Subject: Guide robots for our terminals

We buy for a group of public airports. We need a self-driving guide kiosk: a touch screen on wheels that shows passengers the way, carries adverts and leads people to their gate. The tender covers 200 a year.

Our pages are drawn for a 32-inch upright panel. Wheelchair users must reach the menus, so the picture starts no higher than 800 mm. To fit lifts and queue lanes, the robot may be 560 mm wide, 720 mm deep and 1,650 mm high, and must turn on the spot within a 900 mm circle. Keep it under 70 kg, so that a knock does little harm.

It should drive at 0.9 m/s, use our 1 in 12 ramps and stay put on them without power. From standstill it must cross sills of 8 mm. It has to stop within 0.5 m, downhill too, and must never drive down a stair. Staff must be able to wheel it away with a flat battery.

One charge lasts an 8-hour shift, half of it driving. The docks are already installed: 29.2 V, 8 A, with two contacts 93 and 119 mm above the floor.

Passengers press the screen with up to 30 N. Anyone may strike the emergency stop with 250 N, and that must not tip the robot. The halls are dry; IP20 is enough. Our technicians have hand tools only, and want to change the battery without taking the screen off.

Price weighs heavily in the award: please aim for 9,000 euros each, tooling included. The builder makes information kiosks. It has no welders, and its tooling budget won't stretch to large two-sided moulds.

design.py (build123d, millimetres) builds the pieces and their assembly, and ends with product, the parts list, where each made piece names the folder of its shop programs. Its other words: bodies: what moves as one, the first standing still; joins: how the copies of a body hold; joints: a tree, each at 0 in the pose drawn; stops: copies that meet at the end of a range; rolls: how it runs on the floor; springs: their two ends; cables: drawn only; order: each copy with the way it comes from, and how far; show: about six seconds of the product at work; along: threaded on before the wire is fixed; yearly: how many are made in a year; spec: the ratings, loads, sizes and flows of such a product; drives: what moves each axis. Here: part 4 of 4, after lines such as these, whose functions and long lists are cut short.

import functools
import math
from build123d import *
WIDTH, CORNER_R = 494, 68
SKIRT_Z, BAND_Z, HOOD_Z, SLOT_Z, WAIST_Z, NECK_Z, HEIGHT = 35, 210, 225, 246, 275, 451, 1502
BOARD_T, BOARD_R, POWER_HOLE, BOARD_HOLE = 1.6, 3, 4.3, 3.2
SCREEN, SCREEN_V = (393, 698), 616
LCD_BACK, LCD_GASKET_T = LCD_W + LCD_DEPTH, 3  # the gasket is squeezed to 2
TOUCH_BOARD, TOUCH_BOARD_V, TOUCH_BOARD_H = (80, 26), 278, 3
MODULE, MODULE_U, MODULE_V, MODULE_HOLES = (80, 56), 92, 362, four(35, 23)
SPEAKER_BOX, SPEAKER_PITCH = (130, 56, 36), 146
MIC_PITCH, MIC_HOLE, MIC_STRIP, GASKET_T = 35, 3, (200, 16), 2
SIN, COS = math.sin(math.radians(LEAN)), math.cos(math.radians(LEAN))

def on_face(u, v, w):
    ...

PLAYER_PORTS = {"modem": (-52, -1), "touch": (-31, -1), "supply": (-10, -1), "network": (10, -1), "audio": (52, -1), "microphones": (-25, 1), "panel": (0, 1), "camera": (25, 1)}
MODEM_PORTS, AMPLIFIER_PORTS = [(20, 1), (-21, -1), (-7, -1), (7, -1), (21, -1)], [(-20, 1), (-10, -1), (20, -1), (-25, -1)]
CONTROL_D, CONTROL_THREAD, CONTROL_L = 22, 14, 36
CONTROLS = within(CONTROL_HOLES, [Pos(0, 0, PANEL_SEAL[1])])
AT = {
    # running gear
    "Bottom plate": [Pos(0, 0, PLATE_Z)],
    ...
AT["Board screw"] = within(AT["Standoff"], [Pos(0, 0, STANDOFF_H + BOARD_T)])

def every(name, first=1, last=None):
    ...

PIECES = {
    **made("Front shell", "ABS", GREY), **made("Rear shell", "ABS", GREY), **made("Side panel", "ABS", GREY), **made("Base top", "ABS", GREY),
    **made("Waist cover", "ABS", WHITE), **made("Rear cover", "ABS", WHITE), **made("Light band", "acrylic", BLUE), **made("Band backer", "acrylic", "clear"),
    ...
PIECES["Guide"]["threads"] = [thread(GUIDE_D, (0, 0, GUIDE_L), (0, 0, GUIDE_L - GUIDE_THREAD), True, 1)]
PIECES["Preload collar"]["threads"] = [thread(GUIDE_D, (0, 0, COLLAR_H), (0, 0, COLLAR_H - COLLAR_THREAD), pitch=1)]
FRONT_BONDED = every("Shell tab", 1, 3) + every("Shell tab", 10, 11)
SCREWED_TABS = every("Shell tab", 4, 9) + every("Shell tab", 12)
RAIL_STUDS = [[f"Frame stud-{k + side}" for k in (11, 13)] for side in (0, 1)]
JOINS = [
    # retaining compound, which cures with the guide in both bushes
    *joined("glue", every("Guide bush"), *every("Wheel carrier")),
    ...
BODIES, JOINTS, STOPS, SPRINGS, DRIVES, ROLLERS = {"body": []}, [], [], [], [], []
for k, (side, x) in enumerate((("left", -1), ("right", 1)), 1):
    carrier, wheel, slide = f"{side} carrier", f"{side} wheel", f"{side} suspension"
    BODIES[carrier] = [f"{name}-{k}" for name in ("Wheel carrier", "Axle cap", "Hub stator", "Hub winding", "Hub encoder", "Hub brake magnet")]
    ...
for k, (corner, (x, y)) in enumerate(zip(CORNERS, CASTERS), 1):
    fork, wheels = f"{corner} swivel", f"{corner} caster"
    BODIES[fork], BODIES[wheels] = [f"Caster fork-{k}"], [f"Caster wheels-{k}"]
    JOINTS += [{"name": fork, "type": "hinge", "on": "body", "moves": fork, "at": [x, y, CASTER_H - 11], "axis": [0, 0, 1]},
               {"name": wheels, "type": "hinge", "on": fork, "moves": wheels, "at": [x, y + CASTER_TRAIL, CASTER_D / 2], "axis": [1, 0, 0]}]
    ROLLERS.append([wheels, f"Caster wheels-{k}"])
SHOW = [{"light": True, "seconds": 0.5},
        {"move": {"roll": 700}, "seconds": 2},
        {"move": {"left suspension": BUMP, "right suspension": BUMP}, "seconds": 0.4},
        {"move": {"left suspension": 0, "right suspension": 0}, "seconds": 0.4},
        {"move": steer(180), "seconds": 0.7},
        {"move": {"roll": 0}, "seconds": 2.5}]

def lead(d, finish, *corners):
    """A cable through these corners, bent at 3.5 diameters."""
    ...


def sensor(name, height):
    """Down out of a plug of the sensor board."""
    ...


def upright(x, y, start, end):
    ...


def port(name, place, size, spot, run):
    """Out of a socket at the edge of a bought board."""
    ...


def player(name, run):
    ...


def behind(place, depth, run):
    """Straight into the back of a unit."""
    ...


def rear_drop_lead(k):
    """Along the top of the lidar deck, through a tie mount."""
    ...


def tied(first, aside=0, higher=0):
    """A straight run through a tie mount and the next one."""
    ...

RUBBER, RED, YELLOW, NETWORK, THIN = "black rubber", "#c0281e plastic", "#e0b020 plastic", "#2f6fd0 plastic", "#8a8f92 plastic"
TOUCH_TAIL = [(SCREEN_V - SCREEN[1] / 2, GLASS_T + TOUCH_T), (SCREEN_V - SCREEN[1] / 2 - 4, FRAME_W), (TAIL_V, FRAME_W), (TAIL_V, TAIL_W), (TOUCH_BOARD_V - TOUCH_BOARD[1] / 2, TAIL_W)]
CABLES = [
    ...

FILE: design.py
    lead(3, THIN, *sensor("rear right drop", 176), *upright(74, -168, 176, 228), (100, -60, 217), *rear_drop_lead(1)),
    lead(0.2, YELLOW, *[on_face(0, v, w) for v, w in TOUCH_TAIL]),
    lead(3, RUBBER, player("touch", 0)[0], port("Touch controller", 0, TOUCH_BOARD, (PLAYER_PORTS["touch"][0], 1), 0)[0]),
    lead(6, RUBBER, *player("panel", 12), *[on_face(0, SCREEN_V - v, LCD_BACK + 5) for v in (32, 20)]),
    lead(3.5, RUBBER, *player("camera", 30), *tied(11), *behind(AT["Top camera"][0], BOARD_T + 5, 31)),
    lead(3.5, RUBBER, *player("microphones", 30), *tied(13), *behind(AT["Microphone array"][0] * Pos(MIC_PITCH, 0), BOARD_T + 5, 25)),
    lead(3, RUBBER, *player("modem", 11), *port("Modem", 0, MODULE, MODEM_PORTS[0], 11)[::-1]),
    lead(3, RUBBER, *player("audio", 11), *port("Amplifier", 0, MODULE, AMPLIFIER_PORTS[0], 11)[::-1]),
    lead(3, RED, *port("Amplifier", 0, MODULE, AMPLIFIER_PORTS[2], 56), *behind(AT["Speaker"][0], SPEAKER_BOX[2], 30)),
    lead(3, RED, *port("Amplifier", 0, MODULE, AMPLIFIER_PORTS[1], 70), *behind(AT["Speaker"][1], SPEAKER_BOX[2], 20)),
    *[lead(1.5, THIN, *port("Modem", 0, MODULE, spot, 20), on_face(MODULE_U - spot[0], MODULE_V - 48, 175), *behind(place * Pos(0, -40), 1, 30))
      for spot, place in zip(MODEM_PORTS[1:], AT["Antenna"])],
]


# ================================================================ order of assembly
UP, DOWN, FRONT, REAR = (0, 0, 1), (0, 0, -1), (0, -1, 0), (0, 1, 0)
INWARD, REARWARD = (0, COS, -SIN), (0, COS, SIN)


def put(names, way, travel):
    return [{"put": names, "from": list(way), "travel": travel}]


def fit(name, first=1, last=None, travel=30, sign=1):
    """Copies go in along their own axis; those that come the same way share a step."""
    return fit_these(every(name, first, last), travel, sign)


def fit_these(names, travel=30, sign=1):
    ways = {}
    for name in names:
        piece, number = name.rsplit("-", 1)
        way = Plane(AT[piece][int(number) - 1]).z_dir * sign
        ways.setdefault(tuple(round(v, 6) + 0 for v in way), []).append(name)
    return [step for way, these in ways.items() for step in put(these, way, travel)]


def group(name, start, *steps):
    return [{"group": name, "steps": [{"put": start}] + [step for some in steps for step in some]}]


def tabs(names, way):
    """Each tab takes its nuts, and is then set in place."""
    def nuts(name):
        flush = [f"Flush nut-{SCREWED_TABS.index(name) + 1}"] if name in SCREWED_TABS else []
        return fit_these([name.replace("Shell tab", "Tab nut")] + flush, 6)

    built = [step for name in names for step in group(name.lower(), [name], nuts(name))]
    return built + [step for name in names for step in put([f"@{name.lower()}"], way, 60)]


def casters(first, last):
    units = [step for n in range(first, last + 1) for step in put([f"Caster plate-{n}", f"Caster fork-{n}", f"Caster wheels-{n}"], DOWN, 60)]
    return units + fit("Caster screw", 4 * first - 3, 4 * last) + fit("Caster nut", 4 * first - 3, 4 * last, 12)


def caster_bracket(k):
    return group(f"caster bracket {k}", [f"Caster bracket-{k}"], fit("Beam nut", 2 * k + 3, 2 * k + 4, 6), fit("Beam post", 2 * k + 1, 2 * k + 2),
                 fit("Post foot screw", 2 * k + 1, 2 * k + 2, 20), casters(k + 2, k + 2)) + put([f"@caster bracket {k}"], UP, 110)


def drop_sensor(k):
    two = (2 * k - 1, 2 * k)
    held = group(f"drop sensor {k}", [f"Sensor holder-{k}"], fit("Drop sensor", k, k), fit("Drop sensor screw", *two))
    return fit("Holder nut", *two, 6) + held + put([f"@drop sensor {k}"], UP, 40) + fit("Holder screw", *two)


def drive_module(k):
    """The guides go through their ball bushes plain end first."""
    motor = [f"Hub {part}-{k}" for part in ("stator", "winding", "encoder", "rotor", "cover", "tyre", "brake magnet", "brake disc", "release lever")]
    return group(f"drive {k}", [f"Wheel carrier-{k}"], fit("Guide bush", 4 * k - 3, 4 * k, 80), put(motor + every("Hub bearing", 2 * k - 1, 2 * k), UP, 120),
                 fit("Axle cap", k, k, 50), fit("Cap screw", 4 * k - 3, 4 * k, 60), fit("Stop ring", 2 * k + 3, 2 * k + 4),
                 fit_these([f"Guide-{k}", f"Guide-{k + 2}"], 100)) + put([f"@drive {k}"], UP, 120)


def sonars(first, last, way):
    return [step for k in range(first, last + 1) for step in put([f"Sonar-{k}"] + every("Sonar sleeve", 2 * k - 1, 2 * k), way, 40)]


ORDER = [{"put": ["Bottom plate-1"]}] + [step for steps in (
    group("caster beam", ["Caster beam-1"], fit("Beam nut", 1, 4, 6), fit("Unit nut", travel=6), fit("Beam post", 1, 2), fit("Post foot screw", 1, 2), casters(1, 2)),
    put(["@caster beam"], UP, 110), caster_bracket(1), caster_bracket(2), fit("Beam screw"),
    fit("Deck post", 1, 2), fit("Post foot screw", 7, 8), tabs(SCREWED_TABS[:6], UP), fit("Tab washer", 4, 9), fit("Shell screw", 1, 6),
    fit("Stop ring", 1, 4), drive_module(1), drive_module(2), fit("Guide washer", 1, 4), fit("Guide screw", 1, 4),
    fit("Spring", travel=120), fit("Preload collar", travel=100), fit("Collar nut"), fit("Battery strap", travel=180), fit("Strap screw"),
    fit("Motor driver", travel=120), fit("Driver screw"), fit("Board spacer"), fit("Power board", travel=170), fit("Power board screw"),
    group("lidar deck", ["Lidar deck-1"], fit("Deck nut", 1, 4), fit("Standoff", 1, 4, sign=-1), fit("Grommet", 1, 2), drop_sensor(3), drop_sensor(4),
          fit("Slot post"), fit("Post foot screw", 9, 14), fit("Slot pillar"), fit("Cover spacer"), fit("Pillar screw", 1, 6),
          tabs(SCREWED_TABS[6:], DOWN), fit("Tab washer", 10, 15), fit("Shell screw", 7), fit("Tie mount", 1, 6), fit("Sensor board"), fit("Board screw", 1, 4),
          group("lidar", ["Lidar riser-1"], fit("Lidar"), fit("Lidar screw")), put(["@lidar"], DOWN, 80), fit("Deck screw", 1, 4)),
    put(["@lidar deck"], UP, 60), fit("Guide washer", 5), fit("Guide screw", 5), fit("Post top screw", 1, 8),
    group("battery", ["Battery pan-1"], fit("Battery mat"), fit("Battery pad"), fit("Battery")), put(["@battery"], REAR, 280), fit("Pan screw"), fit("Battery plug"),
    group("front shell", ["Front shell-1"], tabs(FRONT_BONDED, REAR), fit("Band backer"), fit("Light band"), fit("LED strip"), sonars(1, 3, FRONT)),
    put(["@front shell"], FRONT, 100),
    group("rear shell", ["Rear shell-1"], fit("Dock block"), fit("Dock contact"), fit("Contact screw"), fit("Dock sensor"), fit("Cable lug"), fit("Lug screw"),
          fit("Panel seal", 1, 2), fit("Power switch", travel=50), fit("Charge socket", travel=50), fit("Panel nut", 1, 2, 50), sonars(4, 6, REAR)),
    put(["@rear shell"], REAR, 100), put(["Side panel-1"], (-1, 0, 0), 60), put(["Side panel-2"], (1, 0, 0), 60),
    fit("Tab washer", 1, 3), fit("Lip screw"), fit("Flush screw"), fit("Release cap"),
    fit("Cover sleeve"), fit("Base top", travel=90), fit("Pillar screw", 7, 10), fit("Tab washer", 16), fit("Sleeve screw", travel=55),
    group("upper deck", ["Upper deck-1"], fit("Deck nut", 5), fit("Standoff", 5, 8, sign=-1), fit("Grommet", 3), drop_sensor(1), drop_sensor(2),
          fit("Deck post", 3), fit("Post foot screw", 15)),
    put(["@upper deck"], UP, 60), fit("Post top screw", 9, 14), fit("Pillar screw", 11),
    fit("Navigation computer"), fit("Board screw", 5, 8),
    group("control box", ["Control box-1"], fit("Fan nut"), fit("Fan"), fit("Fan screw", travel=40)), put(["@control box"], UP, 200), fit("Deck screw", 5, 8),
    group("depth camera", ["Camera stand-1"], fit("Depth camera"), fit("Camera screw")), put(["@depth camera"], UP, 60), fit("Deck screw", 9),
    group("neck", ["Neck plate-1"], fit("Foot nut"), fit("Foot pin", sign=-1), fit("Harness plug")),
    group("waist", ["Waist cover-1"], fit("Camera frame", sign=-1), fit("Camera surround"), fit("Depth window"), fit("Lens port"),
          put(["@neck"], UP, 40), fit("Saddle"), fit("Saddle washer"), fit("Saddle screw"), fit("Grip pocket", travel=60, sign=-1)),
    put(["@waist"], UP, 200), fit("Post top screw", 15),
    group("board tray", ["Board tray-1"], fit("Standoff", 9, sign=-1), fit("Display computer"), fit("Modem"), fit("Amplifier"), fit("Board screw", 9)),
    group("panel", ["LCD-1"], put(["Panel bracket-1"], (-1, 0, 0), 30), put(["Panel bracket-2"], (1, 0, 0), 30), fit("Panel screw"), fit("Tie mount", 11),
          put(["@board tray"], INWARD, 60), fit("VESA screw"), fit("Touch controller"), fit("Panel gasket")),
    group("face", ["Front frame-1"], fit("Side nut", 1, 8, 10), fit("Frame stud", 1, 10, sign=-1), put(["@panel"], INWARD, 60), fit("Speaker", sign=-1), fit("Stud nut", 1, 10),
          fit("Camera bezel"), fit("Camera window"), fit("Top camera", travel=40, sign=-1), fit("Top camera screw"), fit("Speaker grille"), fit("Glass tape"),
          fit_these(["Front glass-1", "Touch screen-1"]), fit("Glass edging")),
    *[group(f"rail {k}", [f"Rear rail-{k}"], fit("Side nut", 4 * k + 5, 4 * k + 8, 10), fit("Cover nut", 4 * k - 3, 4 * k, 10), fit_these(RAIL_STUDS[k - 1], sign=-1))
      for k in (1, 2)],
    group("console", ["Button console-1"], fit("Panel seal", 3), fit("Stop button", travel=50), fit("Release button", travel=50),
          [{"put": every("Panel nut", 3), "path": [[0, 0, -CONTROL_L], [0, -80, 0]]}]),
    group("rear frame", ["Button bar-1"], put(["@console"], REARWARD, 60), fit("Console screw"),
          put(["@rail 1"], REARWARD, 60), put(["@rail 2"], REARWARD, 60), fit("Stud nut", 11)),
    group("display", ["Display case-1"], fit("Microphone gasket", sign=-1), fit("Microphone array", sign=-1), fit("Tie mount", 7, 10), put(["@face"], FRONT, 120),
          put(["@rear frame"], REAR, 80), fit("Side screw")),
    put(["@display"], UP, 60), fit("Foot washer"), fit("Foot screw"),
    group("rear cover", ["Rear cover-1"], fit("Antenna", sign=-1)), put(["@rear cover"], REARWARD, 100), fit("Cover screw"),
) for step in steps]

product = {
    "name": "Airport guide kiosk robot",
    "yearly": 200,
    "pieces": PIECES,
    "bodies": BODIES,
    "joins": JOINS,
    "joints": JOINTS,
    "stops": STOPS,
    "springs": SPRINGS,
    "drives": DRIVES,
    "rolls": {"along": list(FRONT), "wheels": ROLLERS},
    "cables": CABLES,
    "order": ORDER,
    "show": SHOW,
    "spec": {
        "size": [WIDTH, None, HEIGHT],
        "grams": 55000,
        "volts": 25.6, "watts": 120, "run_hours": 8, "ip": 20,  # on average, driving half of the time; 8 hours take 83% of the pack
        "loads": [{"on": "Front glass-1", "newtons": 30, "way": list(INWARD), "at": list(on_face(0, SCREEN_V, 0).position)},
                  {"on": "Stop button-1", "newtons": 250, "way": list(DOWN), "at": list((CONTROLS[2] * Pos(0, 0, 30)).position)}],
    },
}
